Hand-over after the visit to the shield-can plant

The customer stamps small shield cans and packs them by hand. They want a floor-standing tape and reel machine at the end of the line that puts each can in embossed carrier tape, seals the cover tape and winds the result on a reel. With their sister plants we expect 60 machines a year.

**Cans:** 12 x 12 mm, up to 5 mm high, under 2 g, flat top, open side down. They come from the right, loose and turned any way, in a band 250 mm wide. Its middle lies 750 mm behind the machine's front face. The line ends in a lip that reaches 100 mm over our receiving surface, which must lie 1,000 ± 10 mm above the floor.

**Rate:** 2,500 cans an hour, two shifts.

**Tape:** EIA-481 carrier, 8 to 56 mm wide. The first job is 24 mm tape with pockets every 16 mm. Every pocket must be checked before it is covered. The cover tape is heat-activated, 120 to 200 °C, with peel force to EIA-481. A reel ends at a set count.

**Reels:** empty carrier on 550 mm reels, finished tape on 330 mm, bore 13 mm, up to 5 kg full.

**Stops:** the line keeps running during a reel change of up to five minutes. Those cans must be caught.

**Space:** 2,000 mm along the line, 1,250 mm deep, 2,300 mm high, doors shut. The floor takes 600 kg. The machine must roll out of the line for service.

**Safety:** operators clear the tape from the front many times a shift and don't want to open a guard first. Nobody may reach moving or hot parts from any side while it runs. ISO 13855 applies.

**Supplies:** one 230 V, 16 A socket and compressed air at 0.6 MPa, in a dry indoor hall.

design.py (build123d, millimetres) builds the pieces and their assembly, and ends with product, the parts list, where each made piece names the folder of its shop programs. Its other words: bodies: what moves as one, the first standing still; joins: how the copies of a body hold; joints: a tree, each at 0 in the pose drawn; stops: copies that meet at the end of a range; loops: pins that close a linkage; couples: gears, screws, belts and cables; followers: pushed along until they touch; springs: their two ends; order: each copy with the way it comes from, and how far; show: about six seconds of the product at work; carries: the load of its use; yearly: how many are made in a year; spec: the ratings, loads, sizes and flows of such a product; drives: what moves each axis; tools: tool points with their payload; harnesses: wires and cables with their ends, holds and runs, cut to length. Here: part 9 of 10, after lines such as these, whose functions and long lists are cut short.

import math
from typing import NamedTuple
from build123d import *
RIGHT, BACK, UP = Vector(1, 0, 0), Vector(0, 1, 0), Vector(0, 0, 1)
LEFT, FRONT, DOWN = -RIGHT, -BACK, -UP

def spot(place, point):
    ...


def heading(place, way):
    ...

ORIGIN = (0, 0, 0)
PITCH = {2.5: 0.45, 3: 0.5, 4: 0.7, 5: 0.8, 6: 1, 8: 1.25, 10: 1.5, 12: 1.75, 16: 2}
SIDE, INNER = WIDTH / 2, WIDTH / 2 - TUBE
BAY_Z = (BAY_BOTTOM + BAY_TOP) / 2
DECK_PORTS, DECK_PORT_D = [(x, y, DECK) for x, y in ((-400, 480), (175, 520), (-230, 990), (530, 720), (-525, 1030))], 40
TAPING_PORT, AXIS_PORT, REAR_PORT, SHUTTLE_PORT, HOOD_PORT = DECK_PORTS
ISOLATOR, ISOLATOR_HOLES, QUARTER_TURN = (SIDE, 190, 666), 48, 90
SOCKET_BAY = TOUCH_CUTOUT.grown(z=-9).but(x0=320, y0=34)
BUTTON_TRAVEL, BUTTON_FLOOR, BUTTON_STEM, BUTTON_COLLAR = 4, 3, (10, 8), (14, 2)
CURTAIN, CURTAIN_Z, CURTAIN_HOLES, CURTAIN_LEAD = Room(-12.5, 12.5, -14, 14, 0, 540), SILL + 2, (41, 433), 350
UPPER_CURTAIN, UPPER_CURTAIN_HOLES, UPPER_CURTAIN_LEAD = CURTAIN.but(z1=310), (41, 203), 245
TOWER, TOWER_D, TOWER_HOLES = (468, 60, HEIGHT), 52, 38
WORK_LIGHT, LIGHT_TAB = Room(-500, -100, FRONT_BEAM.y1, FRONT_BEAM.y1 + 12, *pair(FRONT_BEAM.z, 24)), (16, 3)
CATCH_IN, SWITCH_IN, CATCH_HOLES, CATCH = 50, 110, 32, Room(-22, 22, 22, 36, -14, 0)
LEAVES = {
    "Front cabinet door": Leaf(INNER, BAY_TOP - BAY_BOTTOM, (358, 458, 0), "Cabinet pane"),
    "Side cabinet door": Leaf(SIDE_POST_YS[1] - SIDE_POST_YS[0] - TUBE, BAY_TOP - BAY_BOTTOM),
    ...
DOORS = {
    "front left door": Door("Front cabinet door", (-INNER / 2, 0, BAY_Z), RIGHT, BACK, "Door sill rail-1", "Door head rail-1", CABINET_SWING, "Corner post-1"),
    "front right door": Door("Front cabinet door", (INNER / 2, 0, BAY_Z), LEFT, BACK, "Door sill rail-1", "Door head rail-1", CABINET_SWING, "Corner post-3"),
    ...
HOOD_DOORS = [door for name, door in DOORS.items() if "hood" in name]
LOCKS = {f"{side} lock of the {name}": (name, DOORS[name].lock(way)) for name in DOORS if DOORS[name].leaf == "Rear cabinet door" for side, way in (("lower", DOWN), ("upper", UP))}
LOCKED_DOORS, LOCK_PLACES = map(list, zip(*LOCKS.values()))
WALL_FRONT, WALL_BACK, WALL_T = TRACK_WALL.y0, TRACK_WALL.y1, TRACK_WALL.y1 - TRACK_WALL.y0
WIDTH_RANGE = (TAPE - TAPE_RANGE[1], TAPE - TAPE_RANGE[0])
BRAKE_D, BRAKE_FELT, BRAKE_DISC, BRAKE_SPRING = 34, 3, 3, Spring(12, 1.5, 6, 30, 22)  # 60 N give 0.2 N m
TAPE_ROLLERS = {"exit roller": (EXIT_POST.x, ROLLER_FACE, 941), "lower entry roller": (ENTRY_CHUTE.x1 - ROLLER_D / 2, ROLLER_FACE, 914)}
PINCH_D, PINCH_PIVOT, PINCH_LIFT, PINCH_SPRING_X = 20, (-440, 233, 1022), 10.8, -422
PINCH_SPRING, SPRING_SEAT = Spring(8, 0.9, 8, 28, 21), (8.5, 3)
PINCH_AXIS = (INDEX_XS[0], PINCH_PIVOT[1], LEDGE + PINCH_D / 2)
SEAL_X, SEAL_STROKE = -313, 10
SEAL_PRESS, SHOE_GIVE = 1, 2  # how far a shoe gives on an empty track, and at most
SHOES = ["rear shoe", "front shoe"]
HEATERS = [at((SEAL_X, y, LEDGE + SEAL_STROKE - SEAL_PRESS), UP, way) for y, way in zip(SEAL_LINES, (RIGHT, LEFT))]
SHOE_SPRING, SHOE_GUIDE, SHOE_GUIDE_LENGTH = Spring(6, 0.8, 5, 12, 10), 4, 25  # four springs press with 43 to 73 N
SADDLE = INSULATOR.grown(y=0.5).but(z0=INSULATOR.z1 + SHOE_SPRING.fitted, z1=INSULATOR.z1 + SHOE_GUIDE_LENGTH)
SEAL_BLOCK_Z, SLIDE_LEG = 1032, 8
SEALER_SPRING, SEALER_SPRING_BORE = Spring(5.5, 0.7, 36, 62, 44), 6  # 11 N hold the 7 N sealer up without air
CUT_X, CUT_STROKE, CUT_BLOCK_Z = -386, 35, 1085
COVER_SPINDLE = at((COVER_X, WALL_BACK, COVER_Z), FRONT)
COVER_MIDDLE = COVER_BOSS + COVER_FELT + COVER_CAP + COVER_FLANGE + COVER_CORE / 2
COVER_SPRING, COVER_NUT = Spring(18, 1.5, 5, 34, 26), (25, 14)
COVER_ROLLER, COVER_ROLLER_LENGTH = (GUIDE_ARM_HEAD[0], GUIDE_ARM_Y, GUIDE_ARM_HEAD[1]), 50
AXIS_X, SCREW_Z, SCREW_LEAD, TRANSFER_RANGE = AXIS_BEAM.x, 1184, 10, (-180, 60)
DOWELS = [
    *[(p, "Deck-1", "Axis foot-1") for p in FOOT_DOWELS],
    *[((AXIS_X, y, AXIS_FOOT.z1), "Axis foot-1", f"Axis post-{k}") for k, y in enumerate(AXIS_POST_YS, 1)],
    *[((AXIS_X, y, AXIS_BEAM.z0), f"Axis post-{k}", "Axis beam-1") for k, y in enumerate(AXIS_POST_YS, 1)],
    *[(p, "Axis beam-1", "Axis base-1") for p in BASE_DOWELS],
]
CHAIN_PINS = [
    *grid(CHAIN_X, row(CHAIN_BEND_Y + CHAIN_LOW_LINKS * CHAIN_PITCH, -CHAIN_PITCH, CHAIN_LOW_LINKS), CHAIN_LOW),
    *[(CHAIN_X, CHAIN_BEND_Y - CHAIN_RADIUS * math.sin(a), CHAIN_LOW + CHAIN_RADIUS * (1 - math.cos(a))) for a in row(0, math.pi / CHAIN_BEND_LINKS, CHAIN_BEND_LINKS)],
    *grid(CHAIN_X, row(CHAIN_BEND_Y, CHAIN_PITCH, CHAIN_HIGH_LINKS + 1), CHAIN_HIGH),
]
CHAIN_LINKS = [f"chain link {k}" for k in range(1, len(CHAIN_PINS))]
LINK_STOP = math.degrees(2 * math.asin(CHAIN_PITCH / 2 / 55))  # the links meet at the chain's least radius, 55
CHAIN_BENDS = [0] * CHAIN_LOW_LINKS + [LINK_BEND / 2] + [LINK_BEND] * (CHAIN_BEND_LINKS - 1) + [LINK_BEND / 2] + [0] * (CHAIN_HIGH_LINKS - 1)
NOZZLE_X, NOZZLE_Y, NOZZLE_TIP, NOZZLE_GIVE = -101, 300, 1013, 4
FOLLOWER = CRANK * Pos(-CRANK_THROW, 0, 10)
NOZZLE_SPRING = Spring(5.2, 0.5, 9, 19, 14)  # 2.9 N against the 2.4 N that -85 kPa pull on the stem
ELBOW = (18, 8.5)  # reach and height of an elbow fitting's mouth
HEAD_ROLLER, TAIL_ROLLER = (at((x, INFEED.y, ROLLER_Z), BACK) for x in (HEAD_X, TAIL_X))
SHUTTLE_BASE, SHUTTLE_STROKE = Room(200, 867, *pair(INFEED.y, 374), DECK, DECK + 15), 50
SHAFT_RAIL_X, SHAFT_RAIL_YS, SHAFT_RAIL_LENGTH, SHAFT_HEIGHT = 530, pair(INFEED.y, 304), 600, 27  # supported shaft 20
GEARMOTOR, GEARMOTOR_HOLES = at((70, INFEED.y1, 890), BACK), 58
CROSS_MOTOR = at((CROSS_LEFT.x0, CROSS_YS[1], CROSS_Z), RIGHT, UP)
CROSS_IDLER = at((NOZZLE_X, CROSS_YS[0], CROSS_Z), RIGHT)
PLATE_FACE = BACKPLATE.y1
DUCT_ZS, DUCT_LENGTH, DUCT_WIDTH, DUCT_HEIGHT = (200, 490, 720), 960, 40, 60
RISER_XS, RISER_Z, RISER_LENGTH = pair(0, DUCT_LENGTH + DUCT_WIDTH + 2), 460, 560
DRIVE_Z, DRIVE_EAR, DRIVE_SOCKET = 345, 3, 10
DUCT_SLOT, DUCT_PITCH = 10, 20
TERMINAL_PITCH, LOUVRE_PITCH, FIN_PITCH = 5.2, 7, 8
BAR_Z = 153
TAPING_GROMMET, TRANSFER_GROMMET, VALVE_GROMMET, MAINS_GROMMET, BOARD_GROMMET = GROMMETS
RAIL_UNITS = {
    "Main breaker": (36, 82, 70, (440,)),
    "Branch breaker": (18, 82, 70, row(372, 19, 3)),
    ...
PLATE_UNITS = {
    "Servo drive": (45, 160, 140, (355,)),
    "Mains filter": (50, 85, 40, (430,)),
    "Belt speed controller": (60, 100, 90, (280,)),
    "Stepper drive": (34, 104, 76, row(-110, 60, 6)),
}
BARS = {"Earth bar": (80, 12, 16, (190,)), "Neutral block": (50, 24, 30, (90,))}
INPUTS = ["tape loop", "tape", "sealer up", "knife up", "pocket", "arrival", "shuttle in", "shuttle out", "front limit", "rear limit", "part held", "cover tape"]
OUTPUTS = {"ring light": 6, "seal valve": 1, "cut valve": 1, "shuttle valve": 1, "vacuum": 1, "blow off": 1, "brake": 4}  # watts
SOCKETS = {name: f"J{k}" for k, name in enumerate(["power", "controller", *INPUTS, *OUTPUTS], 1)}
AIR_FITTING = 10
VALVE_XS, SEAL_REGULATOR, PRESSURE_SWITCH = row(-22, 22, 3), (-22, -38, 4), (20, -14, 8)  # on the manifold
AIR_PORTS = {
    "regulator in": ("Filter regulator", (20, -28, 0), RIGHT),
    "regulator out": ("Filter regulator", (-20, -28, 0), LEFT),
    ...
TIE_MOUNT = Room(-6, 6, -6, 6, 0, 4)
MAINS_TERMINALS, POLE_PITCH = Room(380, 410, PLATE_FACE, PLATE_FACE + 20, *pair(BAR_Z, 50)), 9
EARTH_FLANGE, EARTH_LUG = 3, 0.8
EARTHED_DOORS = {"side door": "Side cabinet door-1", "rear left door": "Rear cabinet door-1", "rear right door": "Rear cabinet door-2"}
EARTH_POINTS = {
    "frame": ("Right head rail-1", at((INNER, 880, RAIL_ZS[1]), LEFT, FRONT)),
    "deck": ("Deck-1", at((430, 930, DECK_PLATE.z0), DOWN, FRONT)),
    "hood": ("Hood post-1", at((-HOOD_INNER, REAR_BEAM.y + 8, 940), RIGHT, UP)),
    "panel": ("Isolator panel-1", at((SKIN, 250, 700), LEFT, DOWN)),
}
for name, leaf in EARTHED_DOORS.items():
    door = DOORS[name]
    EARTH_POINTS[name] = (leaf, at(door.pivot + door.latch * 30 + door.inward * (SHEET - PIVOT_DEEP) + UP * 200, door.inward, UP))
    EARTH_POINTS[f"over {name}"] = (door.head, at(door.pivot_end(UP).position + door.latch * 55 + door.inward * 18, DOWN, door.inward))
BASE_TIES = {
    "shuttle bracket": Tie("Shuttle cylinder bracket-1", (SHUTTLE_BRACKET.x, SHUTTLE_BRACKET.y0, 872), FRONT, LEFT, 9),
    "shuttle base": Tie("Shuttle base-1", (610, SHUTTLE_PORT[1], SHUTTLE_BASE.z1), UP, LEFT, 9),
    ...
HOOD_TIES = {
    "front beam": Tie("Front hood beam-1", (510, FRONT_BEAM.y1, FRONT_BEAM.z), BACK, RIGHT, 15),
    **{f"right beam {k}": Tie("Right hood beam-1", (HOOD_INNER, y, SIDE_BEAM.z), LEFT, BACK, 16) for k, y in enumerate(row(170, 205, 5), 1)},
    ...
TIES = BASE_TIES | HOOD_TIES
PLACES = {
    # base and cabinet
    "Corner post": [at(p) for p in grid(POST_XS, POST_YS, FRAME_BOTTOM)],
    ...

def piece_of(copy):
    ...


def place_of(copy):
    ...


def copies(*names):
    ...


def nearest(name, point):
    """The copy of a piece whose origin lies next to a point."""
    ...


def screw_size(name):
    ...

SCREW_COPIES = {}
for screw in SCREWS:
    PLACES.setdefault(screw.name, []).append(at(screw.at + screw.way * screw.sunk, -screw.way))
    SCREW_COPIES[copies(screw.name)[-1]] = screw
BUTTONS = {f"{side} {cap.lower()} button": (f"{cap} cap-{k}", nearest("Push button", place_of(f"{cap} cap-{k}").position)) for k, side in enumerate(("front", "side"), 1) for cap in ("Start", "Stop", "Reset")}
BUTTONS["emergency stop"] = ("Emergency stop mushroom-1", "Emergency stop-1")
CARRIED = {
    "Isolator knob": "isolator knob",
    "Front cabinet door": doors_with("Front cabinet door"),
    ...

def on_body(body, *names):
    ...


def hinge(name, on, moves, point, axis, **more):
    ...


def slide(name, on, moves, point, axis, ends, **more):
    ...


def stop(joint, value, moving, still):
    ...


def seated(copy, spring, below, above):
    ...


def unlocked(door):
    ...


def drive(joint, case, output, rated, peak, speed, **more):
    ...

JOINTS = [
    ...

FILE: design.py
    hinge("pinch roller", "pinch arm", "pinch roller", PINCH_AXIS, FRONT),
    *[hinge(name, "frame", name, point, FRONT) for name, point in (*TAPE_ROLLERS.items(), ("cover roller", COVER_ROLLER))],
    hinge("cover spindle", "frame", "cover spindle", spot(COVER_SPINDLE, (0, 0, COVER_MIDDLE)), FRONT),
    slide("sealer", "frame", "sealer", (SEAL_X, WALL_BACK, SEAL_BLOCK_Z), DOWN, (0, SEAL_STROKE)),
    *[slide(shoe, "sealer", shoe, spot(heater, SADDLE.middle), UP, (0, SHOE_GIVE)) for shoe, heater in zip(SHOES, HEATERS)],

    slide("cutter", "frame", "cutter", (CUT_X, WALL_BACK, CUT_BLOCK_Z), DOWN, (0, CUT_STROKE)),
    slide("shuttle", "frame", "shuttle", (SHAFT_RAIL_X, SHAFT_RAIL_YS[0], SHUTTLE_BASE.z1 + SHAFT_HEIGHT), LEFT, (0, SHUTTLE_STROKE)),
    hinge("infeed drive", "shuttle", "infeed drive", GEARMOTOR.position, FRONT),
    hinge("head roller", "shuttle", "head roller", HEAD_ROLLER.position, FRONT),
    hinge("tail roller", "shuttle", "tail roller", TAIL_ROLLER.position, FRONT),
    hinge("cross drive", "frame", "cross drive", CROSS_MOTOR.position, RIGHT),
    hinge("cross idler", "frame", "cross idler", CROSS_IDLER.position, RIGHT),
    *[hinge(link, before, link, pin, RIGHT, range=(bend - LINK_STOP, bend), limp=True) for before, link, pin, bend in zip(["frame", *CHAIN_LINKS], CHAIN_LINKS, CHAIN_PINS, CHAIN_BENDS)],
    *[hinge(name, "frame", name, door.pivot, door.inward.cross(door.latch), range=(0, door.swing), holds_by="hand", **unlocked(name)) for name, door in DOORS.items()],
    *[hinge(name, door, name, place.position, DOORS[door].inward, range=(0, QUARTER_TURN), holds_by=[f"Lock insert-{k}", f"Door lock-{k}"]) for k, (name, (door, place)) in enumerate(LOCKS.items(), 1)],
    hinge("isolator", "frame", "isolator knob", ISOLATOR, RIGHT, range=(0, QUARTER_TURN), holds_by=["Isolator knob-1", "Isolator-1"]),  # from on to off
    *[slide(name, "frame", name, place_of(cap).position, heading(place_of(cap), DOWN), (0, BUTTON_TRAVEL)) for name, (cap, _) in BUTTONS.items()],
]

STOPS = [
    stop("transfer", TRANSFER_RANGE[0], "Carriage-1", "Axis buffer-1"),
    stop("transfer", TRANSFER_RANGE[1], "Carriage-1", "Axis buffer-2"),
    stop("nozzle give", 0, "Nozzle holder-1", "Key screw-1"),
    stop("nozzle give", NOZZLE_GIVE, "Nozzle holder-1", "Nozzle sleeve-1"),
    stop("track width", WIDTH_RANGE[0], "Rail carrier-1", "Width stop-1"),
    stop("track width", WIDTH_RANGE[1], "Rail carrier-1", "Width rod-1"),
    stop("rail lock", 0, "Thumb screw-3", "Seal cylinder bracket-1"),
    stop("pinch arm", 0, "Pinch roller-1", "Pin wheel-1"),
    stop("pinch arm", PINCH_LIFT, "Pinch arm-1", "Track wall-1"),
    *[stop("sealer", end, "Seal cylinder rod-1", "Seal cylinder-1") for end in (0, SEAL_STROKE)],
    *[stop(shoe, 0, f"Shoe guide-{2 * k}", f"Shoe saddle-{k}") for k, shoe in enumerate(SHOES, 1)],
    *[stop(shoe, SHOE_GIVE, f"Heater insulator-{k}", "Sealer bridge-1") for k, shoe in enumerate(SHOES, 1)],
    *[stop("cutter", end, "Cut cylinder rod-1", "Cut cylinder-1") for end in (0, CUT_STROKE)],
    stop("shuttle", 0, "Shuttle plate-1", "Stop bolt-1"),
    stop("shuttle", SHUTTLE_STROKE, "Shuttle cylinder rod-1", "Shuttle cylinder-1"),
    *[stop(name, end, on_body(name, door.leaf)[0], still) for (name, door), catch in zip(DOORS.items(), copies("Magnetic catch")) for end, still in ((0, catch), (door.swing, door.meets))],
    *[stop(name, end, cap, body) for name, (cap, body) in BUTTONS.items() for end in (0, BUTTON_TRAVEL)],
]

LOOPS = [
    {"between": ["lift", "crank"], "type": "slot", "at": spot(FOLLOWER, (0, 0, 5)), "axis": LEFT, "along": BACK},
    {"between": [CHAIN_LINKS[-1], "head"], "at": CHAIN_PINS[-1], "axis": RIGHT},
]

COUPLES = [
    {"follows": "ball screw", "drive": "transfer", "ratio": -360 / SCREW_LEAD, "between": ["Ball screw-1", "Ball nut-1"], "unit": True},
    {"follows": "track width", "drive": "width screw", "ratio": PITCH[8] / 360, "between": ["Width nut-1", "Width screw-1"]},
    {"follows": "pinch roller", "drive": "left pin wheel", "between": ["Pinch roller-1", "Pin wheel-1"], "friction": True},
    {"follows": "head roller", "drive": "infeed drive", "between": ["Belt pulley-2", "Belt pulley-1"], "belt": "Toothed belt-1"},
    {"follows": "tail roller", "drive": "head roller", "between": ["Tail roller-1", "Head roller-1"], "belt": "Infeed belt-1"},
    {"follows": "cross idler", "drive": "cross drive", "between": ["Cross idler-1", "Cross drive roller-1"], "belt": "Cross belt-1"},
]

FOLLOWERS = [{"joint": shoe, "between": [blade, rail], "toward": -1} for shoe, blade, rail in zip(SHOES, copies("Seal blade"), copies("Rear anvil", "Front anvil"))]

SPRINGS = [
    seated("Cover spring-1", COVER_SPRING, "frame", "frame"),
    seated("Pinch spring-1", PINCH_SPRING, "frame", "pinch arm"),
    seated("Nozzle spring-1", NOZZLE_SPRING, "nozzle", "nozzle spindle"),
    seated("Brake spring-1", BRAKE_SPRING, "supply", "supply"),
    seated("Sealer spring-1", SEALER_SPRING, "frame", "sealer"),
    *[seated(copy, SHOE_SPRING, shoe, "sealer") for copy, shoe in zip(copies("Shoe spring"), CARRIED["Shoe guide"])],
]

# cylinders at 0.5 MPa (rated) and 0.6 MPa (peak)
DRIVES = [
    drive("transfer", "Servo motor-1", "Servo shaft-1", 180, 540, 500),
    drive("lift crank", "Lift motor-1", "Lift motor shaft-1", 0.35, 0.45, 1800, brake=True),
    drive("nozzle turn", "Turn motor-1", "Turn motor shaft-1", 0.07, 0.09, 1800),
    drive("left pin wheel", "Stepper 23-1", "Stepper 23 shaft-1", 0.9, 1.2, 145),
    drive("right pin wheel", "Stepper 23-2", "Stepper 23 shaft-2", 0.9, 1.2, 145),
    drive("take-up", "Stepper 23-3", "Stepper 23 shaft-3", 0.2, 0.2, 120),
    drive("cross drive", "Stepper 23-4", "Stepper 23 shaft-4", 0.9, 1.2, 750),
    drive("infeed drive", "Gearmotor-1", "Gearmotor shaft-1", 1.5, 2, 540),
    drive("sealer", "Seal cylinder-1", "Seal cylinder rod-1", 75, 100, 100),
    drive("cutter", "Cut cylinder-1", "Cut cylinder rod-1", 140, 185, 300),
    drive("shuttle", "Shuttle cylinder-1", "Shuttle cylinder rod-1", 200, 290, 100),
]

# ---------------------------------------------------------------- product: order of assembly

GROUPS, FITTED = {}, set()
TIE_MOUNTS = dict(zip(TIES, copies("Tie mount")))


def put(way, *names, travel=1500, **more):
    """One step: pieces, copies or @groups that come from that side."""
    return {"put": [c for n in names for c in (copies(n) if n in PLACES else [n])], "from": tuple(way), "travel": travel, **more}


def one_by_one(way, *names, **more):
    return [put(way, copy, **more) for copy in put(way, *names)["put"]]


def led(names, *moves):
    """One step along several straight moves, from the place outward."""
    return {"put": put(UP, *names)["put"], "path": [tuple(move) for move in moves]}


def by_left_bay(point):
    """From the inside of a rear door, and out where the left panel isn't yet."""
    return [FRONT * 40, UP * math.copysign(100, BAY_Z - point.Z), LEFT * 800]


def way_out(screw):
    """Straight out of its hole, and on round what stands in the way."""
    inward = LEFT if screw.at.X > 0 else RIGHT
    further = {
        "Backplate": [BACK * 170, UP * 900],
        "Hood foot": [inward * 70, UP * 650, FRONT * 700],
        "Light curtain receiver": [inward * 70, FRONT * 200],
        "Upper curtain emitter": [inward * 70, DOWN * 1000],
        "Upper curtain receiver": [inward * 70, FRONT * 200],
        "Signal tower": [RIGHT * 3 * (screw.at.X - TOWER[0])],
        "Lock cam": by_left_bay(screw.at),
    }
    moves = [-screw.way * (screw_size(screw.name)[1] + screw.sunk + 1), *further.get(piece_of(screw.through[0]), [])]
    return tuple(tuple(round(v, 1) + 0 for v in move) for move in moves)


def with_screws(steps, there):
    """The steps, each followed by the screws whose pieces are then all there."""
    done = []
    for step in steps:
        done.append(step)
        for name in step.get("put", ()):
            there |= GROUPS[name[1:]] if name[0] == "@" else {name}
        due = {}
        for copy, screw in SCREW_COPIES.items():
            if copy not in FITTED and there >= {screw.into, *screw.through} and (screw.through or copy in step.get("put", ())):
                FITTED.add(copy)
                if screw.through:
                    due.setdefault(way_out(screw), []).append(copy)
        done += [led(names, *moves) for moves, names in due.items()]
    return done


def group(name, *steps):
    return {"group": name, "steps": with_screws(steps, GROUPS.setdefault(name, set()))}


def set_screw_of(hub, kind="Set"):
    found = [copy for copy, screw in SCREW_COPIES.items() if screw.into == hub and not screw.through and screw.name.startswith(kind)]
    return put(-SCREW_COPIES[found[0]].way, *found, travel=30)


def bearing(way, size, k):
    return put(way, f"Bearing {size} outer-{k}", f"Bearing {size} inner-{k}")


def dowels_in(name):
    return [dowel for dowel, (_, lower, _) in zip(copies("Dowel"), DOWELS) if piece_of(lower) == name]


def spindle_group(k, *behind):
    return group(f"spindle {k}", put(UP, f"Bearing housing-{k}"), bearing(FRONT, 608, 2 * k), put(FRONT, copies("Spindle shaft", "Brake shaft")[k - 1]), bearing(FRONT, 608, 2 * k - 1), *behind)


def shoe_group(k):
    heated = [put(UP, f"Heater block-{k}"), put(DOWN, f"Seal blade-{k}"), put(RIGHT, f"Cartridge heater-{k}", f"Thermocouple-{k}"), put(LEFT, f"Thermal cut-out-{k}"), set_screw_of(f"Heater block-{k}"), set_screw_of(f"Heater block-{k}", "Button")]
    springs, guides = ([f"Shoe {kind}-{n}" for n in (2 * k - 1, 2 * k)] for kind in ("spring", "guide"))
    return group(f"shoe {k}", *heated, *one_by_one(UP, f"Heater insulator-{k}", *springs, f"Shoe saddle-{k}", *guides))


def stepper(way, k):
    return put(way, f"Stepper 23-{k}", f"Stepper 23 shaft-{k}")


def tie_steps(ties, travel):
    return [put(tie.normal, TIE_MOUNTS[name], travel=80 if tie.normal == DOWN or tie.on == "Cabinet floor-1" else travel) for name, tie in ties.items()]


def earth_steps(name, *further):
    points = [(k, place) for k, (point, (_, place)) in enumerate(EARTH_POINTS.items(), 1) if point == name]
    return [led([f"Earth {kind}-{k}"], heading(place, UP) * 50, *further) for k, place in points for kind in ("stud", "nut")]


def glazing(body, inward, pane_name):
    return [put(inward, *on_body(body, name)) for name in ("Weld stud", pane_name, "Pane nut")] if pane_name else []


def lock_steps(name):
    numbers, inward = [k for k, door in enumerate(LOCKED_DOORS, 1) if door == name], DOORS[name].inward
    return [step for k in numbers for step in (put(-inward, f"Door lock-{k}", f"Lock insert-{k}"), put(inward, f"Lock housing nut-{k}"))]


def door_steps(k, name, door):
    ends = ((2 * k + 1, UP), (2 * k + 2, DOWN))
    fittings = [put(-door.inward, *on_body(name, "Door pull")), *one_by_one(door.inward, *on_body(name, "Door magnet")), *lock_steps(name)]
    return [
        group(name, put(UP, *on_body(name, door.leaf)), *earth_steps(name), *glazing(name, door.inward, LEAVES[door.leaf].pane), *fittings),
        put(-door.inward, f"@{name}", travel=100),
        put(-door.inward, *[f"Pivot washer-{n}" for n, _ in ends], travel=30),
        *[led([f"Door pivot-{n}"], way * 15, door.inward * 100, way * 150 + door.latch * 100) for n, way in ends],
    ]


ORDER = with_screws([
    # the welded base
    *one_by_one(UP, "Cabinet floor", "Foot plate", "Corner post", "Door sill rail", "Left rail-1", "Right sill rail", "Reel rail-1", "Plate rail-1", "Side post"),
    *one_by_one(UP, "Door head rail", "Left rail-2", "Right head rail", "Reel rail-2", "Plate rail-2"),
    put(UP, "Deck pad"),
    put(RIGHT, *copies("Panel tab")[:8]),
    put(LEFT, *copies("Panel tab")[8:]),
    *earth_steps("frame"),
    *[step for name in EARTHED_DOORS for step in earth_steps(f"over {name}")],
    *[put(DOWN, f"Castor fork-{k}", f"Castor wheel-{k}") for k in (1, 2, 3, 4)],
    *[step for k in (1, 2, 3, 4) for step in (group(f"foot {k}", put(UP, f"Levelling foot-{k}", f"Foot pad-{k}"), put(UP, f"Foot nut-{k}")), put(DOWN, f"@foot {k}"))],
    # backplate, reel spindles, deck
    group("backplate", put(UP, "Backplate"), *one_by_one(BACK, "Mounting rail", "Wiring duct", "Riser duct", "Grommet", "Mains terminals", *BARS, *PLATE_UNITS, *RAIL_UNITS), put(BACK, "Board spacer"), put(BACK, "Interface board")),
    led(["@backplate"], BACK * 10, UP * 900),
    group("manifold", put(UP, "Valve manifold"), put(UP, "Seal regulator", "Pressure switch")),
    *one_by_one(FRONT, "Filter regulator", "Dump valve", "@manifold"),
    spindle_group(3, put(BACK, "Slip clutch"), stepper(BACK, 3), set_screw_of("Slip clutch-1")),
    spindle_group(4, *one_by_one(BACK, "Brake felt", "Brake disc", "Brake spring", "Brake nut")),
    put(UP, "Reel post"),
    *[led([f"@spindle {k}"], BACK * 100, UP * 600) for k in (3, 4)],
    put(FRONT, "Reel arbor"),
    *map(set_screw_of, copies("Reel arbor")),
    put(FRONT, "Drive pin"),
    put(FRONT, "Take-up reel", "Supply reel"),
    put(FRONT, "Reel collar"),
    *map(set_screw_of, copies("Reel collar")),
    group("deck", put(UP, "Deck"), *earth_steps("deck")),
    put(UP, "@deck"),
    put(UP, *dowels_in("Deck")),
    put(UP, *[bush for bush, port in zip(copies("Port bush"), DECK_PORTS) if port != SHUTTLE_PORT]),
    group("axis stand", put(UP, "Axis foot"), put(UP, *dowels_in("Axis foot")), put(UP, "Axis post"), put(UP, *dowels_in("Axis post"))),
    put(UP, "@axis stand"),
    # the taping unit
    *[spindle_group(k, put(BACK, f"Shaft coupling-{k}"), stepper(BACK, k), set_screw_of(f"Shaft coupling-{k}")) for k in (1, 2)],
    group("front rail", put(UP, "Front tape rail"), put(DOWN, "Rail carrier", "Width nut", "Rail foot"), put(FRONT, "Carrier bush"), put(UP, "Front hold-down strip", "Front anvil"), put(UP, "Fibre sensor-1"), put(FRONT, "Tape sensor", "Rail handle"), put(FRONT, "Thumb screw-1")),
    *[shoe_group(k) for k in (1, 2)],
    group(
        "taping unit",
        put(UP, "Track wall"),
        put(FRONT, "Entry plate"),
        put(FRONT, "Entry chute"),
        *one_by_one(BACK, "@spindle 1", "@spindle 2", "Mast", "Sealer post", "Vision post"),
        put(FRONT, "Pin wheel"),
        *map(set_screw_of, copies("Pin wheel")),
        put(FRONT, "Tape sprocket"),
        put(FRONT, "Track stand"),
        put(UP, "Rear tape rail"),
        put(UP, "Rear hold-down strip", "Shear insert", "Rear anvil", "Sealer spring"),
        put(FRONT, "Width rod", "Width screw", "Seal cylinder bracket"),
        put(BACK, "Width knob"),
        set_screw_of("Width knob-1"),
        put(FRONT, "@front rail"),
        put(FRONT, "Width stop"),
        put(DOWN, "Thumb screw-3"),
        *one_by_one(UP, "Sealer rail", "Sealer block"),
        group("bridge", put(UP, "Sealer bridge"), put(DOWN, "Saddle nut")),
        put(UP, "@bridge"),
        *one_by_one(FRONT, "@shoe 1", "@shoe 2"),
        put(UP, "Thumb screw-2"),
        put(UP, "Ball plunger-2"),
        set_screw_of("Shoe saddle-1", "Button"),
        put(FRONT, "Seal cylinder", "Seal cylinder rod", "Seal cylinder switch"),
        set_screw_of("Seal cylinder switch-1"),
        *one_by_one(UP, "Guide rail-1", "Guide block-1"),
        put(FRONT, "Knife holder"),
        put(FRONT, "Knife"),
        put(FRONT, "Cut cylinder bracket"),
        put(UP, "Cut cylinder", "Cut cylinder rod", "Cut cylinder switch"),
        set_screw_of("Cut cylinder switch-1"),
        put(RIGHT, *copies("Flow restrictor")[:4], travel=10),
        put(UP, "Pinch spring"),
        put(UP, "Pinch arm"),
        *one_by_one(FRONT, "Pinch pivot"),
        put(LEFT, "Pinch roller"),
        *one_by_one(FRONT, "Roller axle-3", "Tape roller-2", "Roller axle-2"),
        *one_by_one(FRONT, "Guide pin", "Guide collar"),
        *map(set_screw_of, copies("Guide collar")),
        *one_by_one(FRONT, "Light bracket", "Ring light", "Camera bracket", "Camera", "Guide arm", "Cover roller", "Cover roller axle"),
        *[group(f"cover hub {k}", put(UP, f"Cover hub-{k}"), *one_by_one(way, f"Core ring-{k}", f"Cover flange-{k}", f"Cover hub cap-{k}")) for k, way in ((1, BACK), (2, FRONT))],
        *one_by_one(FRONT, "Cover sensor", "Cover axle", "Cover felt", "@cover hub 1", "@cover hub 2", "Cover washer", "Cover spring", "Cover nut"),
        set_screw_of("Cover nut-1"),
    ),
    put(UP, "@taping unit"),
    *one_by_one(FRONT, "Track apron", "Exit post", "Exit chute", "Tape roller-1", "Roller axle-1"),
    # the cross conveyor
    group("cross idler", put(UP, "Cross idler"), bearing(LEFT, 625, 1), put(RIGHT, "Idler axle"), bearing(RIGHT, 625, 2)),
    group("cross roller", put(UP, "Cross drive roller"), bearing(RIGHT, 625, 3)),
    group(
        "cross conveyor",
        put(UP, "Cross left plate"),
        stepper(LEFT, 4),
        *one_by_one(RIGHT, "Cross bed", "Cross leg", "@cross idler", "@cross roller"),
        set_screw_of("Cross drive roller-1"),
        *one_by_one(RIGHT, "Cross belt", "Cross right plate", "Transfer lip"),
        *one_by_one(UP, "Lip blade", "Arrival sensor", "Cross guide", "Funnel guide"),
    ),
    *one_by_one(UP, "Reject tray", "@cross conveyor"),
    # the shuttle and the infeed conveyor
    group("shuttle base", put(UP, "Shuttle base"), put(UP, "Shuttle cylinder bracket", "Stop post"), *[put(UP, f"Shaft rail-{k}", f"Shaft block-{k}", f"Shaft block-{k + 2}") for k in (1, 2)], put(LEFT, "Stop nut"), put(LEFT, "Stop bolt")),
    put(UP, "@shuttle base"),
    put(UP, nearest("Port bush", SHUTTLE_PORT)),
    group("shuttle plate", put(UP, "Shuttle plate"), put(UP, "Conveyor leg", "Rod block")),
    put(UP, "@shuttle plate"),
    put(RIGHT, "Shuttle cylinder", "Shuttle cylinder rod", "Shuttle cylinder switch"),
    put(BACK, *copies("Flow restrictor")[4:]),
    group("tail roller", put(UP, "Tail roller"), bearing(FRONT, 6001, 3), put(BACK, "Tail axle"), bearing(BACK, 6001, 4)),
    group(
        "infeed conveyor",
        put(UP, "Infeed front rail"),
        bearing(BACK, 6001, 1),
        *one_by_one(BACK, "Infeed bed", "Head roller", "@tail roller", "Infeed belt"),
        bearing(BACK, 6001, 2),
        *one_by_one(BACK, "Infeed rear rail", "Drive plate"),
        put(FRONT, "Gearmotor", "Gearmotor shaft"),
        put(BACK, "Belt pulley"),
        *map(set_screw_of, copies("Belt pulley")),
        {"put": ["Toothed belt-1"], "in_place": "wound"},
        put(BACK, "Belt guard"),
        put(UP, "Edge strip"),
    ),
    put(UP, "@infeed conveyor"),
    # the transfer axis and its head
    *one_by_one(UP, "Axis beam", *dowels_in("Axis beam"), "Axis base"),
    *one_by_one(FRONT, "Axis rail", "Axis block"),
    put(UP, "Carriage"),
    put(BACK, "Ball screw", "Ball nut"),
    group("drive block", put(UP, "Axis drive block"), put(FRONT, "Axis buffer-2")),
    put(BACK, "@drive block"),
    *[bearing(BACK, 608, k) for k in (9, 10)],
    group("end plate", put(UP, "Axis end plate"), bearing(BACK, 626, 1), put(BACK, "Axis buffer-1")),
    put(FRONT, "@end plate"),
    *one_by_one(BACK, "Screw lock nut", "Bearing retainer", "Shaft coupling-3"),
    put(BACK, "Servo motor", "Servo shaft"),
    set_screw_of("Shaft coupling-3"),
    put(UP, "Axis cover"),
    put(RIGHT, "Limit sensor", "Limit flag", "Chain tray"),
    put(UP, "Head base"),
    put(UP, "Head upright", "Vacuum ejector"),
    put(RIGHT, "Lift motor", "Lift motor shaft"),
    *one_by_one(UP, "Guide rail-2", "Guide block-2"),
    group("crank", put(UP, "Lift crank"), put(LEFT, "Follower stud", "Follower roller")),
    put(LEFT, "@crank"),
    set_screw_of("Lift crank-1"),
    group(
        "lift",
        put(UP, "Lift slide"),
        put(LEFT, "Motor shelf"),
        put(UP, "Turn motor", "Turn motor shaft", "Rotary union"),
        put(UP, "Elbow fitting"),
        group("sleeve", put(UP, "Nozzle sleeve"), put(UP, "Shaft seal")),
        put(DOWN, "@sleeve"),
        set_screw_of("Nozzle sleeve-1"),
        *one_by_one(DOWN, "Nozzle spring", "Nozzle holder"),
        put(RIGHT, "Key screw"),
        put(DOWN, "Nozzle"),
        put(RIGHT, "Ball plunger-1"),
    ),
    led(["@lift"], LEFT * 14, UP * 500),
    group("head cover", put(UP, "Head cover"), put(LEFT, "Cover stay"), put(RIGHT, "Bulkhead elbow"), put(LEFT, "Bulkhead nut"), put(BACK, "Line filter")),
    put(UP, "@head cover"),
    put(RIGHT, "Chain bracket"),
    *[{"put": [link], "in_place": "opened"} for link in copies("Chain fixed end", "Chain link", "Chain moving end")],
    put(RIGHT, "Sheet grommet-2", travel=10),
    *tie_steps(BASE_TIES, 15),
    # the hood
    group(
        "hood",
        put(UP, "Hood front"),
        *one_by_one(BACK, "Front hood sill", "Front hood beam", "Long rebate angle", "Short rebate angle", "Operator box", "Operator box ledge", "Operator box back"),
        *one_by_one(BACK, "Left hood beam", "Right hood beam", "Curtain mullion", "Hood mullion-2", "Right hood sill", "Hood mullion-1", "Hood mullion-3", "Left hood sill", "Window ledge"),
        *one_by_one(BACK, "Hood post", "Rear hood sill", "Rear hood jamb", "Rear hood beam"),
        put(DOWN, "Hood foot"),
        *[led([bush], way * 15, -door.inward * 100) for bush, (door, way) in zip(copies("Pivot bush"), [(door, way) for door in HOOD_DOORS for way in (UP, DOWN)])],
        put(RIGHT, "Hood right side"),
        put(LEFT, "Hood left side"),
        put(UP, "Hood roof"),
        put(BACK, "Hood back"),
        *earth_steps("hood", FRONT * 100),
    ),
    group("emitter", put(UP, "Curtain bar"), put(LEFT, "Light curtain emitter")),
    group(
        "painted hood",
        put(UP, "@hood"),
        led(["@emitter"], BACK * 45, LEFT * 20, DOWN * 1000),
        *[led([unit], inward * 60, BACK * 60, DOWN * 1000) for unit, inward in (("Light curtain receiver", RIGHT), ("Upper curtain receiver", RIGHT), ("Upper curtain emitter", LEFT))],
        *tie_steps(HOOD_TIES, 60),
    ),
    put(UP, "@painted hood"),
    led(["Work light"], BACK * 40, RIGHT * 60, DOWN * 150, FRONT * 300),
    group(
        "operator plate",
        put(UP, "Operator plate"),
        put(FRONT, "Touch panel", "Touch screen"),
        put(BACK, "Touch panel clamp"),
        *[put(FRONT, f"Push button-{k}", f"{cap} cap-1") for k, cap in enumerate(("Start", "Stop", "Reset"), 1)],
        put(FRONT, "Emergency stop", "Emergency stop mushroom"),
        put(BACK, *copies("Button nut")[:4]),
    ),
    *[put(RIGHT, f"Push button-{k}", f"{cap} cap-2") for k, cap in enumerate(("Start", "Stop", "Reset"), 4)],
    put(LEFT, *copies("Button nut")[4:], travel=50),
    put(UP, "Signal tower", "Green lamp", "Amber lamp", "Red lamp", "Lamp ring"),
    *[put(-door.inward, switch, travel=100) for door, switch in zip(HOOD_DOORS, copies("Door switch"))],
    put(RIGHT, "Sheet grommet-1", travel=10),
    led(["@operator plate"], DOWN * 15, FRONT * 200),
    *one_by_one(BACK, "Duct lid-1", "Duct lid-2", "Riser lid", travel=400),
    led(["Duct lid-3"], BACK * 170, DOWN * 30, BACK * 230),
    # panels and doors
    group("window panel", put(UP, "Window panel"), *glazing("frame", LEFT, "Panel pane")),
    group("isolator panel", put(UP, "Isolator panel"), *earth_steps("panel"), put(RIGHT, "Isolator", "Isolator knob"), put(RIGHT, "Rating plate")),
    group("fan panel", put(UP, "Fan panel"), put(LEFT, "Cabinet fan"), put(RIGHT, "Mains gland", "Air inlet"), put(LEFT, "Gland nut")),
    group("left panel", put(UP, "Left panel"), put(RIGHT, "Loop bracket"), put(UP, "Loop sensor"), put(DOWN, "Loop nut"), put(LEFT, "Return chute")),
    *[put(-door.inward, catch, travel=100) for door, catch in zip(DOORS.values(), copies("Magnetic catch"))],
    *[step for k, (name, door) in enumerate(DOORS.items()) for step in door_steps(k, name, door)],
    *[led([cam], *by_left_bay(place_of(cam).position)) for cam in copies("Lock cam")],
    *one_by_one(RIGHT, "@window panel", "@isolator panel", "@fan panel"),
    put(LEFT, "@left panel"),
    put(RIGHT, "Mains plug"),
], set())

# ---------------------------------------------------------------- product: cables and hoses

# Supplies
#   230 V 6 A: cord 3 x 1.5 > gland > mains terminals > isolator > main breaker C10 > filter > three branch breakers C4
#     branch 1: the 24 V supply; branch 2, behind the contactor: servo drive and belt speed controller; branch 3, behind it too: the heater relays
#   24 V 10 A from the supply: the stepper drives behind the contactor's third pole, all else behind the fuse module's four 2 A channels
#     1: controller and temperature module; 2: the hood; 3: safety relay and fan; 4: the interface board
#   earth: mains terminals > earth bar > studs on frame, deck, isolator panel and hood, the sealer's saddle, both heater blocks, and each mains unit; straps to the side and rear doors
#   air 0.5 MPa, 60 l/min: inlet > filter regulator > dump valve > manifold > cylinders, the sealer's by its own regulator; manifold > line filter > ejector
# Loads, each with its drive or input and its cable
#   servo motor: servo drive, 4 x 0.5 screened and an encoder cable
#   cross belt, left pin wheel, take-up and right pin wheel steppers: stepper drives 1 to 4, 4 x 0.5 and an encoder cable each
#   lift motor with brake, turn motor: stepper drives 5 and 6 and a controller output, chain cables 4 x 0.25, encoder and brake cables
#   geared motor: belt speed controller, 4 x 0.75 and a tachometer pair; it runs while a controller output holds its run input
#   cartridge heaters: heater relays and thermal cut-outs, two 0.5 PTFE wires and an earth wire to each block; thermocouples: temperature module, type K lead
#   three 5/2 valves, the ejector's two valves, ring light: controller outputs by the interface board, 0.14 mm2
#   limit, reed, tape, cover, loop and vacuum sensors, fibre amplifiers: controller inputs by the interface board, 0.14 mm2; pressure switch: a controller input
#   push buttons and signal tower: the controller, by the terminal strip; work light: on with the hood's 24 V
#   light curtain, emergency stop and four door switches, in series on two channels: safety relay > contactor and dump valve
#   the curtain's lower pair: fed and read by the upper pair, 4 x 0.25
#   camera: 24 V, trigger and result from the controller, 4 x 0.14; camera and touch panel: controller, Ethernet; the seven drives: controller, field bus

HOSE_BORES = {4: 2.5, 6: 4, 8: 5}
MAINS_LANE, CONTROL_LANE = PLATE_FACE + 17, PLATE_FACE + 42  # the two looms lie apart in the ducts
LIVE, NEUTRAL, EARTH = "1.5 mm2 brown", "1.5 mm2 blue", "1.5 mm2 green-yellow"
PLUS, MINUS, SIGNAL, SAFE = "0.75 mm2 red", "0.75 mm2 black", "0.75 mm2 white", "0.75 mm2 yellow"
CABLE_DS = {"2x0.25": 4.2, "2x0.5": 5, "4x0.25": 4.8, "5x0.25": 5.2}
HOOD_NETS = ["+24V hood"] * 5 + ["0V"] * 5 + ["curtain 1", "curtain 2", "guard 1", "guard 2", "start", "stop", "reset", "red", "amber", "green", "buzzer", "PE"]
HOOD_PIN = {net: HOOD_NETS.index(net) + 1 for net in HOOD_NETS}
HOOD_TERMINALS, ZERO_TERMINALS, HEATER_TERMINALS = (k * TERMINAL_PITCH for k in (-8, 6.5, 14.5))  # their middles along the strip; neighbours of one net are bridged
STEPPER_CORES = {"A+": "black", "A-": "green", "B+": "red", "B-": "blue"}
MAINS_CORES = {"U": "brown", "V": "black", "W": "grey", "PE": "green-yellow"}
ENCODER_CORES = {"5V": "red", "return": "white", "clock+": "black", "clock-": "blue", "data+": "yellow", "data-": "green"}
TACHO_CORES = {"tacho 1": "white", "tacho 2": "brown"}
CAMERA_CORES = {"+24V logic": "brown", "camera trigger": "white", "0V": "blue", "pocket good": "black"}
# each loom's sensors and loads, with their free length at the interface board
CYLINDER_FIELD = {"sealer up": 210, "knife up": 195, "shuttle in": 145, "shuttle out": 130, "cover tape": 85, "seal valve": 170, "cut valve": 155, "shuttle valve": 140}
HEAD_FIELD = {"front limit": 110, "rear limit": 95, "part held": 90, "vacuum": 130, "blow off": 115, "brake": 115}
TRACK_FIELD = {"tape": 140, "pocket": 135, "arrival": 135, "ring light": 205}


def tied(*names):
    return {n: {"tie": TIE_MOUNTS[n], "at": Vector(TIES[n].point) + TIES[n].normal * (TIE_MOUNT.z1 + TIES[n].bundle / 2), "along": TIES[n].along} for n in names}


def through(port, below=50):
    """Straight down the middle of a port of the deck."""
    return [Vector(port) + UP * rise for rise in (35, 0, -below)]


def wire_end(copy, by, point, out, **more):
    """A wire's end at a point of that copy, in the piece's own coordinates."""
    place = place_of(copy)
    return {"on": copy, "by": by, "at": spot(place, point), "out": heading(place, out), **more, **({"row": heading(place, more["row"])} if "row" in more else {})}


def earth_ring(earthed):
    return wire_end(f"Earth stud-{list(EARTH_POINTS).index(earthed) + 1}", "ring M5", (0, 0, EARTH_FLANGE), RIGHT, row=UP)


def door_strap(name):
    """An earth wire in a loop round the door's heel."""
    door = DOORS[name]
    loop = door.pivot + door.latch * 50 + door.inward * 60 + UP * 265
    ends = {"frame": earth_ring(f"over {name}"), "door": earth_ring(name)}
    return {"name": f"Earth strap of the {name}", "ends": ends, "runs": [["frame", 190, loop, "door"]], "wires": [["PE", "frame.1", "door.1", "2.5 mm2 flex green-yellow"]]}


def terminals(lane, copy, side, x=0, pitch=TERMINAL_PITCH):
    """A row of terminals in the top or bottom of a unit on the backplate."""
    _, height, depth, _ = (RAIL_UNITS | PLATE_UNITS | BARS)[piece_of(copy)]
    return wire_end(copy, "ferrule", (x, min(lane - PLATE_FACE, 0.6 * depth), side.Z * height / 2), side, row=RIGHT, pitch=pitch)


def duct_slot(x):
    return (x // DUCT_PITCH + 0.5) * DUCT_PITCH


def into_duct(lane, point):
    """From a point on the backplate through the nearest slot to the middle of the nearest duct."""
    x, z = duct_slot(point[0]), min(DUCT_ZS, key=lambda duct: abs(duct - point[2]))
    return [(x, lane, z + math.copysign(DUCT_WIDTH / 2 + 8, point[2] - z)), (x, lane, z)]


def panel_loom(name, lane, riser, units, wires, ends, branches, holds=None, runs=()):
    """Wires dressed from each unit's terminals into its duct and along that to one riser; the branches bring in those from further off."""
    ends, holds, runs = {key: terminals(lane, *where) for key, where in units.items()} | ends, dict(holds or {}), list(runs)
    branches = [*[[key, *into_duct(lane, tuple(ends[key]["at"]))] for key in units], *branches]
    onward = RIGHT if riser > 0 else LEFT

    def dress(*way):
        runs.append({"via": [way[0], 0, *way[1:]], "dressed": True})

    holds["riser"] = {"at": (riser, lane, DUCT_ZS[1] + DUCT_PITCH), "along": UP}
    for z in DUCT_ZS:
        level = sorted((way for way in branches if way[-1][2] == z), key=lambda way: way[-1][0] * onward.X)
        trunk = level[:1]
        for way in level[1:]:
            fork = f"duct {DUCT_ZS.index(z) + 1} slot {round((DUCT_LENGTH / 2 + way[-1][0]) / DUCT_PITCH + 0.5)}"
            if fork not in holds:
                holds[fork] = {"at": Vector(way[-1]) + onward * DUCT_SLOT, "along": onward}
                dress(*trunk[0], fork)
                trunk = [[fork]]
            dress(*way, fork)
        for way in trunk:
            dress(*way, (riser, lane, z), "riser")
    return {"name": name, "after": HOOD_FITTED, "ends": ends, "holds": holds, "runs": runs, "wires": wires}


def looped(net, pins, wire, amps):
    """One net from terminal to terminal."""
    return [[net, a, b, wire, amps] for a, b in zip(pins, pins[1:])]


def numbered(name, count):
    return [f"{name} {k}" for k in range(1, count + 1)]


def along(name, count, length):
    """From tie to tie of one row."""
    return [step for tie in numbered(name, count) for step in (length, tie)][1:]


def bus_socket(unit, z):
    return wire_end(unit, "RJ45", (0, PLATE_UNITS[piece_of(unit)][2] + DRIVE_SOCKET, z), BACK, row=RIGHT, keyed="marked in and out")


def patch_cable(name, a, b, *way):
    return {"name": name, "after": HOOD_FITTED, "ends": {"a": a, "b": b}, "runs": [["a", *way, "b"]], "cables": [{"kind": "green slim Cat6 patch cable", "d": 4, "from": "a", "to": "b"}]}


def air_port(name):
    unit, point, way = AIR_PORTS[name]
    return wire_end(f"{unit}-1", "fitting", Vector(point) + way * AIR_FITTING, way)


def air_line(name, a, b, *way, d=8, colour="blue"):
    return {"name": name, "after": TIED_UP, "ends": {"a": a, "b": b}, "holds": tied(*[step for step in way if step in TIES]), "runs": [["a", *way, "b"]], "cables": [hose("a", "b", d, colour)]}


def elbow_mouth(copy):
    return {"on": copy, "by": "fitting", "at": spot(place_of(copy), (ELBOW[0], 0, ELBOW[1])), "out": heading(place_of(copy), RIGHT)}


def valve_port(valve, port):
    return {"on": "Valve manifold-1", "by": "fitting", "at": spot(place_of("Valve manifold-1"), (VALVE_XS[valve - 1], -52, -20 * port)), "out": FRONT}


def hose(a, b, d=4, colour="black"):
    return {"kind": f"{colour} PU hose {d}x{HOSE_BORES[d]}", "d": d, "from": a, "to": b}


def motor_ends(name, motor, point, way, unit, feedback=ENCODER_CORES):
    """A motor's leads, in the motor's own coordinates, and the two plugs on its drive."""
    face, plug = PLATE_UNITS[piece_of(unit)][2] + DRIVE_SOCKET, {"row": UP, "keyed": "coding pins", "fitted_in_place": True}
    return {
        f"{name} motor": wire_end(motor, "lead", point, way),
        f"{name} drive": wire_end(unit, "pluggable 5.08 4", (0, face, 0), BACK, **plug),
        f"{name} feedback": wire_end(unit, f"pluggable 3.81 {len(feedback)}", (0, face, 30), BACK, **plug),
    }


def motor_cables(name, kind, d, amps, cores=STEPPER_CORES, feedback=ENCODER_CORES):
    power = [[net if net == "PE" else f"{name} {net}", str(pin), str(pin), colour, amps] for pin, (net, colour) in enumerate(cores.items(), 1)]
    signals = [[f"{name} {net}", str(pin), str(pin + len(cores)), colour, 0.05] for pin, (net, colour) in enumerate(feedback.items(), 1)]
    return [
        {"kind": kind, "d": d, "from": f"{name} drive", "to": f"{name} motor", "cores": power},
        {"kind": f"{len(feedback)}x0.14 screened chain cable", "d": 4.5 if len(feedback) > 2 else 3.5, "from": f"{name} feedback", "to": f"{name} motor", "cores": signals},
    ]


def to_drive(name, length, *way):
    """From the breakout behind the backplate to a drive's two plugs."""
    return [["drives", length, *way, f"{name} drive"], ["drives", length - 20, *[Vector(point) + UP * 20 for point in way], f"{name} feedback"]]


def board_plugs(*names):
    return {f"{name} plug": {"board": "Interface board-1", "ref": SOCKETS[name], "keyed": "coding pins", "fitted_in_place": True} for name in names}


def field_cable(name):
    """From the interface board to a three-wire sensor, or to a load."""
    cores = {"+24V field": "brown", name: "black", "0V": "blue"} if name in INPUTS else {name: "brown", "0V": "blue"}
    listed = [[net, str(pin), str(pin), colour, round(OUTPUTS.get(name, 0.5) / 24, 2)] for pin, (net, colour) in enumerate(cores.items(), 1)]
    return {"kind": f"{len(cores)}x0.14 chain cable", "d": 3, "from": f"{name} plug", "to": name, "cores": listed}


def control_cable(a, b, cores, mm2=0.25):
    """A sheathed cable; each core is a net, its pins at both ends, its colour and its amps."""
    size = f"{len(cores)}x{mm2}"
    return {"kind": f"{size} cable", "d": CABLE_DS[size], "from": a, "to": b, "cores": [[net, str(first), str(second), colour, amps] for net, first, second, colour, amps in cores]}


def supply_cores(terminal, zero_pin):
    """24 V for one of the hood's units, from its own pair of terminals."""
    return [("+24V hood", terminal, 1, "brown", 0.3), ("0V", HOOD_PIN["0V"] + terminal - 1, zero_pin, "blue", 0.3)]


def cascade_cable(side, length):
    """The lower curtain's lead, plugged into the foot of the upper one."""
    cores = {"+24V hood": "brown", f"{side} link A": "white", "0V": "blue", f"{side} link B": "black"}
    ends = {"guest": wire_end(f"Light curtain {side}-1", "lead", (0, CURTAIN.y1, CURTAIN_LEAD), BACK), "host": wire_end(f"Upper curtain {side}-1", "M12 4", ORIGIN, DOWN, row=RIGHT)}
    cable = control_cable("host", "guest", [(net, pin, pin, colour, 0.15) for pin, (net, colour) in enumerate(cores.items(), 1)])
    return {"name": f"Cascade cable of the {side}", "after": HOOD_FITTED, "ends": ends, "runs": [["guest", length, "host"]], "cables": [cable]}


def to_board(lengths):
    return [["board", length, f"{name} plug"] for name, length in lengths.items()]


TIED_UP, HOOD_FITTED = TIE_MOUNTS[list(BASE_TIES)[-1]], "Sheet grommet-1"
MAINS_LOOM = panel_loom(
    "Mains loom",
    MAINS_LANE,
    RISER_XS[1],
    units={
        "main in": ("Main breaker-1", UP, 0, 18),
        "main out": ("Main breaker-1", DOWN, 0, 18),
        "filter in": ("Mains filter-1", UP, 0, 12),
        "filter out": ("Mains filter-1", DOWN, 0, 12),
        **{f"branch {k} {word}": (f"Branch breaker-{k}", side) for k in (1, 2, 3) for word, side in (("in", UP), ("out", DOWN))},
        "supply": ("Power supply-1", DOWN, 0, 7.5),
        "contactor in": ("Contactor-1", UP, 8, 10),
        "contactor out": ("Contactor-1", DOWN, 8, 10),
        "servo": ("Servo drive-1", DOWN, -5, 7.5),
        "belt": ("Belt speed controller-1", DOWN, -10, 7.5),
        **{f"relay {k}": (f"Heater relay-{k}", UP, 0, 10) for k in (1, 2)},
        "heaters": ("Terminal strip-1", UP, HEATER_TERMINALS),
        "hood earth": ("Terminal strip-1", UP, HOOD_TERMINALS + (len(HOOD_NETS) - 1) * TERMINAL_PITCH / 2),
        "neutral": ("Neutral block-1", UP, 0, 7),
        "bonds": ("Earth bar-1", UP, 21, 7),
        "earths": ("Earth bar-1", UP, -14, 7),
    },

    wires=[
        ["L", "inlet.1", "isolator.1", LIVE, 6],
        ["N", "inlet.2", "isolator.2", NEUTRAL, 6],
        ["L isolated", "isolator.3", "main in.1", LIVE, 6],
        ["N isolated", "isolator.4", "main in.2", NEUTRAL, 6],
        ["L fused", "main out.1", "filter in.1", LIVE, 6],
        ["N fused", "main out.2", "filter in.2", NEUTRAL, 6],
        *looped("L filtered", ["filter out.1", "branch 3 in.1", "branch 2 in.1", "branch 1 in.1"], LIVE, 6),
        ["N filtered", "filter out.2", "neutral.1", NEUTRAL, 6],
        *[["N filtered", f"neutral.{k}", pin, NEUTRAL, 1.5] for k, pin in enumerate(("supply.2", "servo.2", "belt.2", "heaters.3"), 2)],
        ["L supply", "branch 1 out.1", "supply.1", LIVE, 1.5],
        ["L drives", "branch 2 out.1", "contactor in.1", LIVE, 2],
        ["L heaters", "branch 3 out.1", "contactor in.2", LIVE, 1],
        *looped("L drives on", ["contactor out.1", "servo.1", "belt.1"], LIVE, 2),
        *looped("L heaters on", ["contactor out.2", "relay 2.1", "relay 1.1"], LIVE, 1),
        *[[f"L heater {k}", f"relay {k}.2", f"heaters.{k}", LIVE, 0.5] for k in (1, 2)],
        *[["PE", f"bonds.{k}", pin, EARTH] for k, pin in enumerate(("inlet.3", "frame.1", "deck.1", "panel.1"), 1)],
        *[["PE", f"earths.{k}", pin, EARTH] for k, pin in enumerate(("filter out.3", "supply.3", "servo.3", "belt.3", "heaters.7", "hood earth.1"), 1)],
    ],
    ends={
        "inlet": wire_end("Mains terminals-1", "ferrule", (-15, 0, 25), LEFT, row=UP, pitch=POLE_PITCH),
        "isolator": wire_end("Isolator-1", "ferrule", (0, 0, -52), DOWN, row=RIGHT, pitch=9),
        "frame": earth_ring("frame"),
        "deck": earth_ring("deck"),
        "panel": earth_ring("panel"),
    },
    branches=[
        ["frame", (INNER - EARTH_FLANGE, MAINS_LANE, 770), (470, MAINS_LANE, 770), *into_duct(MAINS_LANE, (470, 0, 770))],
        ["deck", (430, MAINS_LANE, 790), *into_duct(MAINS_LANE, (430, 0, 790))],
        ["grommet", (310, MAINS_LANE, BAR_Z), *into_duct(MAINS_LANE, (310, 0, BAR_Z))],
    ],
    holds=tied("isolator 1", "isolator 2", "isolator 3", "floor 1", "floor 2") | {"grommet": {"at": MAINS_GROMMET, "along": BACK}},
    runs=[
        {"via": ["isolator", 225, "isolator 1"], "cover": "grey sleeve"},
        ["panel", 180, (560, 290, 640), "isolator 1"],
        {"via": [*along("isolator", 3, 180), 185, "floor 1", 230, "floor 2", 220, "grommet"], "cover": "grey sleeve"},
        ["inlet", 105, (320, 840, BAR_Z - 4), "grommet"],
    ],
)
CONTROL_LOOM = panel_loom(
    "Control loom",
    CONTROL_LANE,
    RISER_XS[0],
    units={
        "supply": ("Power supply-1", UP, 0, 7.5),
        "fuses in": ("Fuse module-1", UP),
        "fuses": ("Fuse module-1", DOWN),
        "contactor in": ("Contactor-1", UP, -12, 7),
        "contactor out": ("Contactor-1", DOWN, -12, 7),
        "safety in": ("Safety relay-1", UP, 0, 3.5),
        "safety out": ("Safety relay-1", DOWN),
        "inputs": ("Controller-1", UP, 55),
        "outputs": ("Controller-1", DOWN, 55),
        "module in": ("Temperature module-1", UP, 8),
        "module out": ("Temperature module-1", DOWN, -12),
        **{f"relay {k}": (f"Heater relay-{k}", DOWN) for k in (1, 2)},
        "zero": ("Terminal strip-1", UP, ZERO_TERMINALS),
        "returns": ("Terminal strip-1", DOWN, ZERO_TERMINALS),
        "hood": ("Terminal strip-1", DOWN, HOOD_TERMINALS - TERMINAL_PITCH / 2),
        **{f"drive {k}": (f"Stepper drive-{k}", UP) for k in range(1, 7)},
        "belt": ("Belt speed controller-1", UP),
    },
    wires=[
        ["+24V", "supply.1", "fuses in.1", "1.5 mm2 red", 4],
        ["+24V", "supply.2", "contactor in.1", "1.5 mm2 red", 6],
        ["0V", "supply.3", "zero.1", "1.5 mm2 black", 4],
        *looped("+24V drives", ["contactor out.1", *[f"drive {k}.1" for k in range(6, 0, -1)]], "1.5 mm2 red", 6),
        *looped("0V", ["supply.4", *[f"drive {k}.2" for k in range(1, 7)]], "1.5 mm2 black", 6),
        *looped("+24V logic", ["fuses.1", "inputs.1", "module in.1"], PLUS, 0.8),
        ["+24V logic", "fuses.1", "outputs.1", PLUS, 0.3],
        ["+24V logic", "outputs.1", "air.1", PLUS, 0.02],
        ["+24V hood", "fuses.2", f"hood.{HOOD_PIN['+24V hood']}", PLUS, 0.8],
        ["+24V safety", "fuses.3", "safety in.1", PLUS, 0.6],
        ["+24V safety", "fuses.3", "fan.1", PLUS, 0.25],
        ["+24V board", "fuses.4", "power plug.2", PLUS, 0.8],
        *[["0V", f"zero.{k}", pin, MINUS, 0.6] for k, pin in enumerate(("fuses in.2", "inputs.2", "module in.2", "safety in.2", "belt.2"), 2)],
        *[["0V", f"returns.{k}", pin, MINUS, 0.6] for k, pin in enumerate((f"hood.{HOOD_PIN['0V']}", "relay 1.2", "contactor out.2", "dump valve.2", "fan.2", "power plug.1", "air.3"), 1)],
        ["0V", "relay 1.2", "relay 2.2", MINUS, 0.02],
        *[[f"guard {k}", f"hood.{HOOD_PIN['guard 1'] + k - 1}", f"safety in.{k + 2}", SAFE, 0.02] for k in (1, 2)],
        *[[net, f"hood.{HOOD_PIN[net]}", f"inputs.{k}", SIGNAL, 0.02] for k, net in enumerate(("start", "stop", "reset"), 3)],
        ["reset", f"hood.{HOOD_PIN['reset']}", "contactor out.3", SAFE, 0.02],
        ["reset checked", "contactor in.3", "safety in.5", SAFE, 0.02],
        ["contactor coil", "safety out.1", "contactor in.2", SAFE, 0.25],
        ["dump coil", "safety out.2", "dump valve.1", SAFE, 0.1],
        ["guards shut", "safety out.3", "inputs.6", SIGNAL, 0.02],
        ["air on", "air.2", "inputs.7", SIGNAL, 0.02],
        *[[net, f"outputs.{k}", f"hood.{HOOD_PIN[net]}", SIGNAL, 0.05] for k, net in enumerate(("red", "amber", "green", "buzzer"), 2)],
        ["belt run", "outputs.6", "belt.1", SIGNAL, 0.02],
        *[[f"heat {k}", f"module out.{k}", f"relay {k}.1", SIGNAL, 0.02] for k in (1, 2)],
    ],
    ends={
        "fan": wire_end("Cabinet fan-1", "lead", (-60, -45, 33), LEFT, row=BACK, pitch=3),
        "dump valve": wire_end("Dump valve-1", "lead", (-11, -28, 45), LEFT, row=UP, pitch=3),
        "air": wire_end("Pressure switch-1", "lead", (0, -6.5, 24), FRONT, row=UP, pitch=2.5),
        **board_plugs("power"),
    },
    branches=[
        ["fan", (565, CONTROL_LANE, 475), (535, CONTROL_LANE, DUCT_ZS[1])],
        ["dump valve", (290, 782, 580), (290, 782, 440), (290, CONTROL_LANE, 440), *into_duct(CONTROL_LANE, VALVE_GROMMET)],
        ["air", (390, 735, 482), (270, 735, 482), (270, 735, 440), (270, CONTROL_LANE, 440), *into_duct(CONTROL_LANE, (270, 0, 440))],
        ["power plug", (-382, 875, 311), (-390, 875, 270), (-390, CONTROL_LANE, 250), *into_duct(CONTROL_LANE, (-390, 0, 250))],
    ],
)
GUARDS = ["left door", "stop button", "right door", "rear right door", "rear left door"]  # in series behind the light curtain, on both channels
CHANNELS = {1: "white", 2: "black"}
BUTTON_CORES = {"+24V hood": "brown", "start": "green", "stop": "white", "reset": "yellow"}
TOWER_CORES = {"red": "red", "amber": "yellow", "green": "green", "buzzer": "grey"}
STATIONS = ("", "side ")
CURTAIN_SIDES = ("emitter", "receiver")
HOOD_LOOM = {
    "name": "Hood loom",
    "after": HOOD_FITTED,
    "ends": {
        "strip": wire_end("Terminal strip-1", "ferrule", (HOOD_TERMINALS, RAIL_UNITS["Terminal strip"][2], 10), BACK, row=RIGHT, pitch=TERMINAL_PITCH),
        "controller": wire_end("Controller-1", "RJ45", (-30, RAIL_UNITS["Controller"][2], 0), BACK, row=RIGHT, keyed="labels"),
        "panel data": {"on": "Touch panel-1", "by": "RJ45", "at": (SOCKET_BAY.x0, SOCKET_BAY.y, 1570), "out": RIGHT, "row": UP},
        "panel": {"on": "Touch panel-1", "by": "pluggable 5.08 2", "at": (SOCKET_BAY.x0, SOCKET_BAY.y, 1595), "out": RIGHT, "row": UP},
        **{net: wire_end(f"Push button-{k}", "ferrule", (0, 10.5, -38), BACK, row=RIGHT, pitch=5) for k, net in enumerate(("start", "stop", "reset"), 1)},
        **{f"side {net}": wire_end(f"Push button-{k}", "ferrule", (0, 0, -42), DOWN, row=BACK, pitch=8) for k, net in enumerate(("start", "stop", "reset"), 4)},
        "stop button": wire_end("Emergency stop-1", "ferrule", (0, 10.5, -38), BACK, row=RIGHT, pitch=3.5),
        "tower": wire_end("Signal tower-1", "ferrule", ORIGIN, DOWN, row=RIGHT, pitch=2.2),
        **{name: wire_end(f"Upper curtain {name}-1", "lead", (0, CURTAIN.y1, UPPER_CURTAIN_LEAD), BACK) for name in CURTAIN_SIDES},
        **{f"{side} door": wire_end(f"Door switch-{k}", "lead", (0, CATCH.y1, CATCH.z), BACK, row=RIGHT, pitch=2.2) for k, side in enumerate(("right", "left", "rear left", "rear right"), 1)},
        "jacket": {"by": "strip", "at": (360, 57, 1530), "along": LEFT},
        "side jacket": {"by": "strip", "at": (530, 1040, 1210), "along": FRONT},
        "hood": earth_ring("hood"),
        "light": {"on": "Work light-1", "by": "lead", "at": (WORK_LIGHT.x0 + 2 * LIGHT_TAB[0], WORK_LIGHT.y1, WORK_LIGHT.z + 4), "out": BACK, "row": RIGHT, "pitch": 2.2},
    },
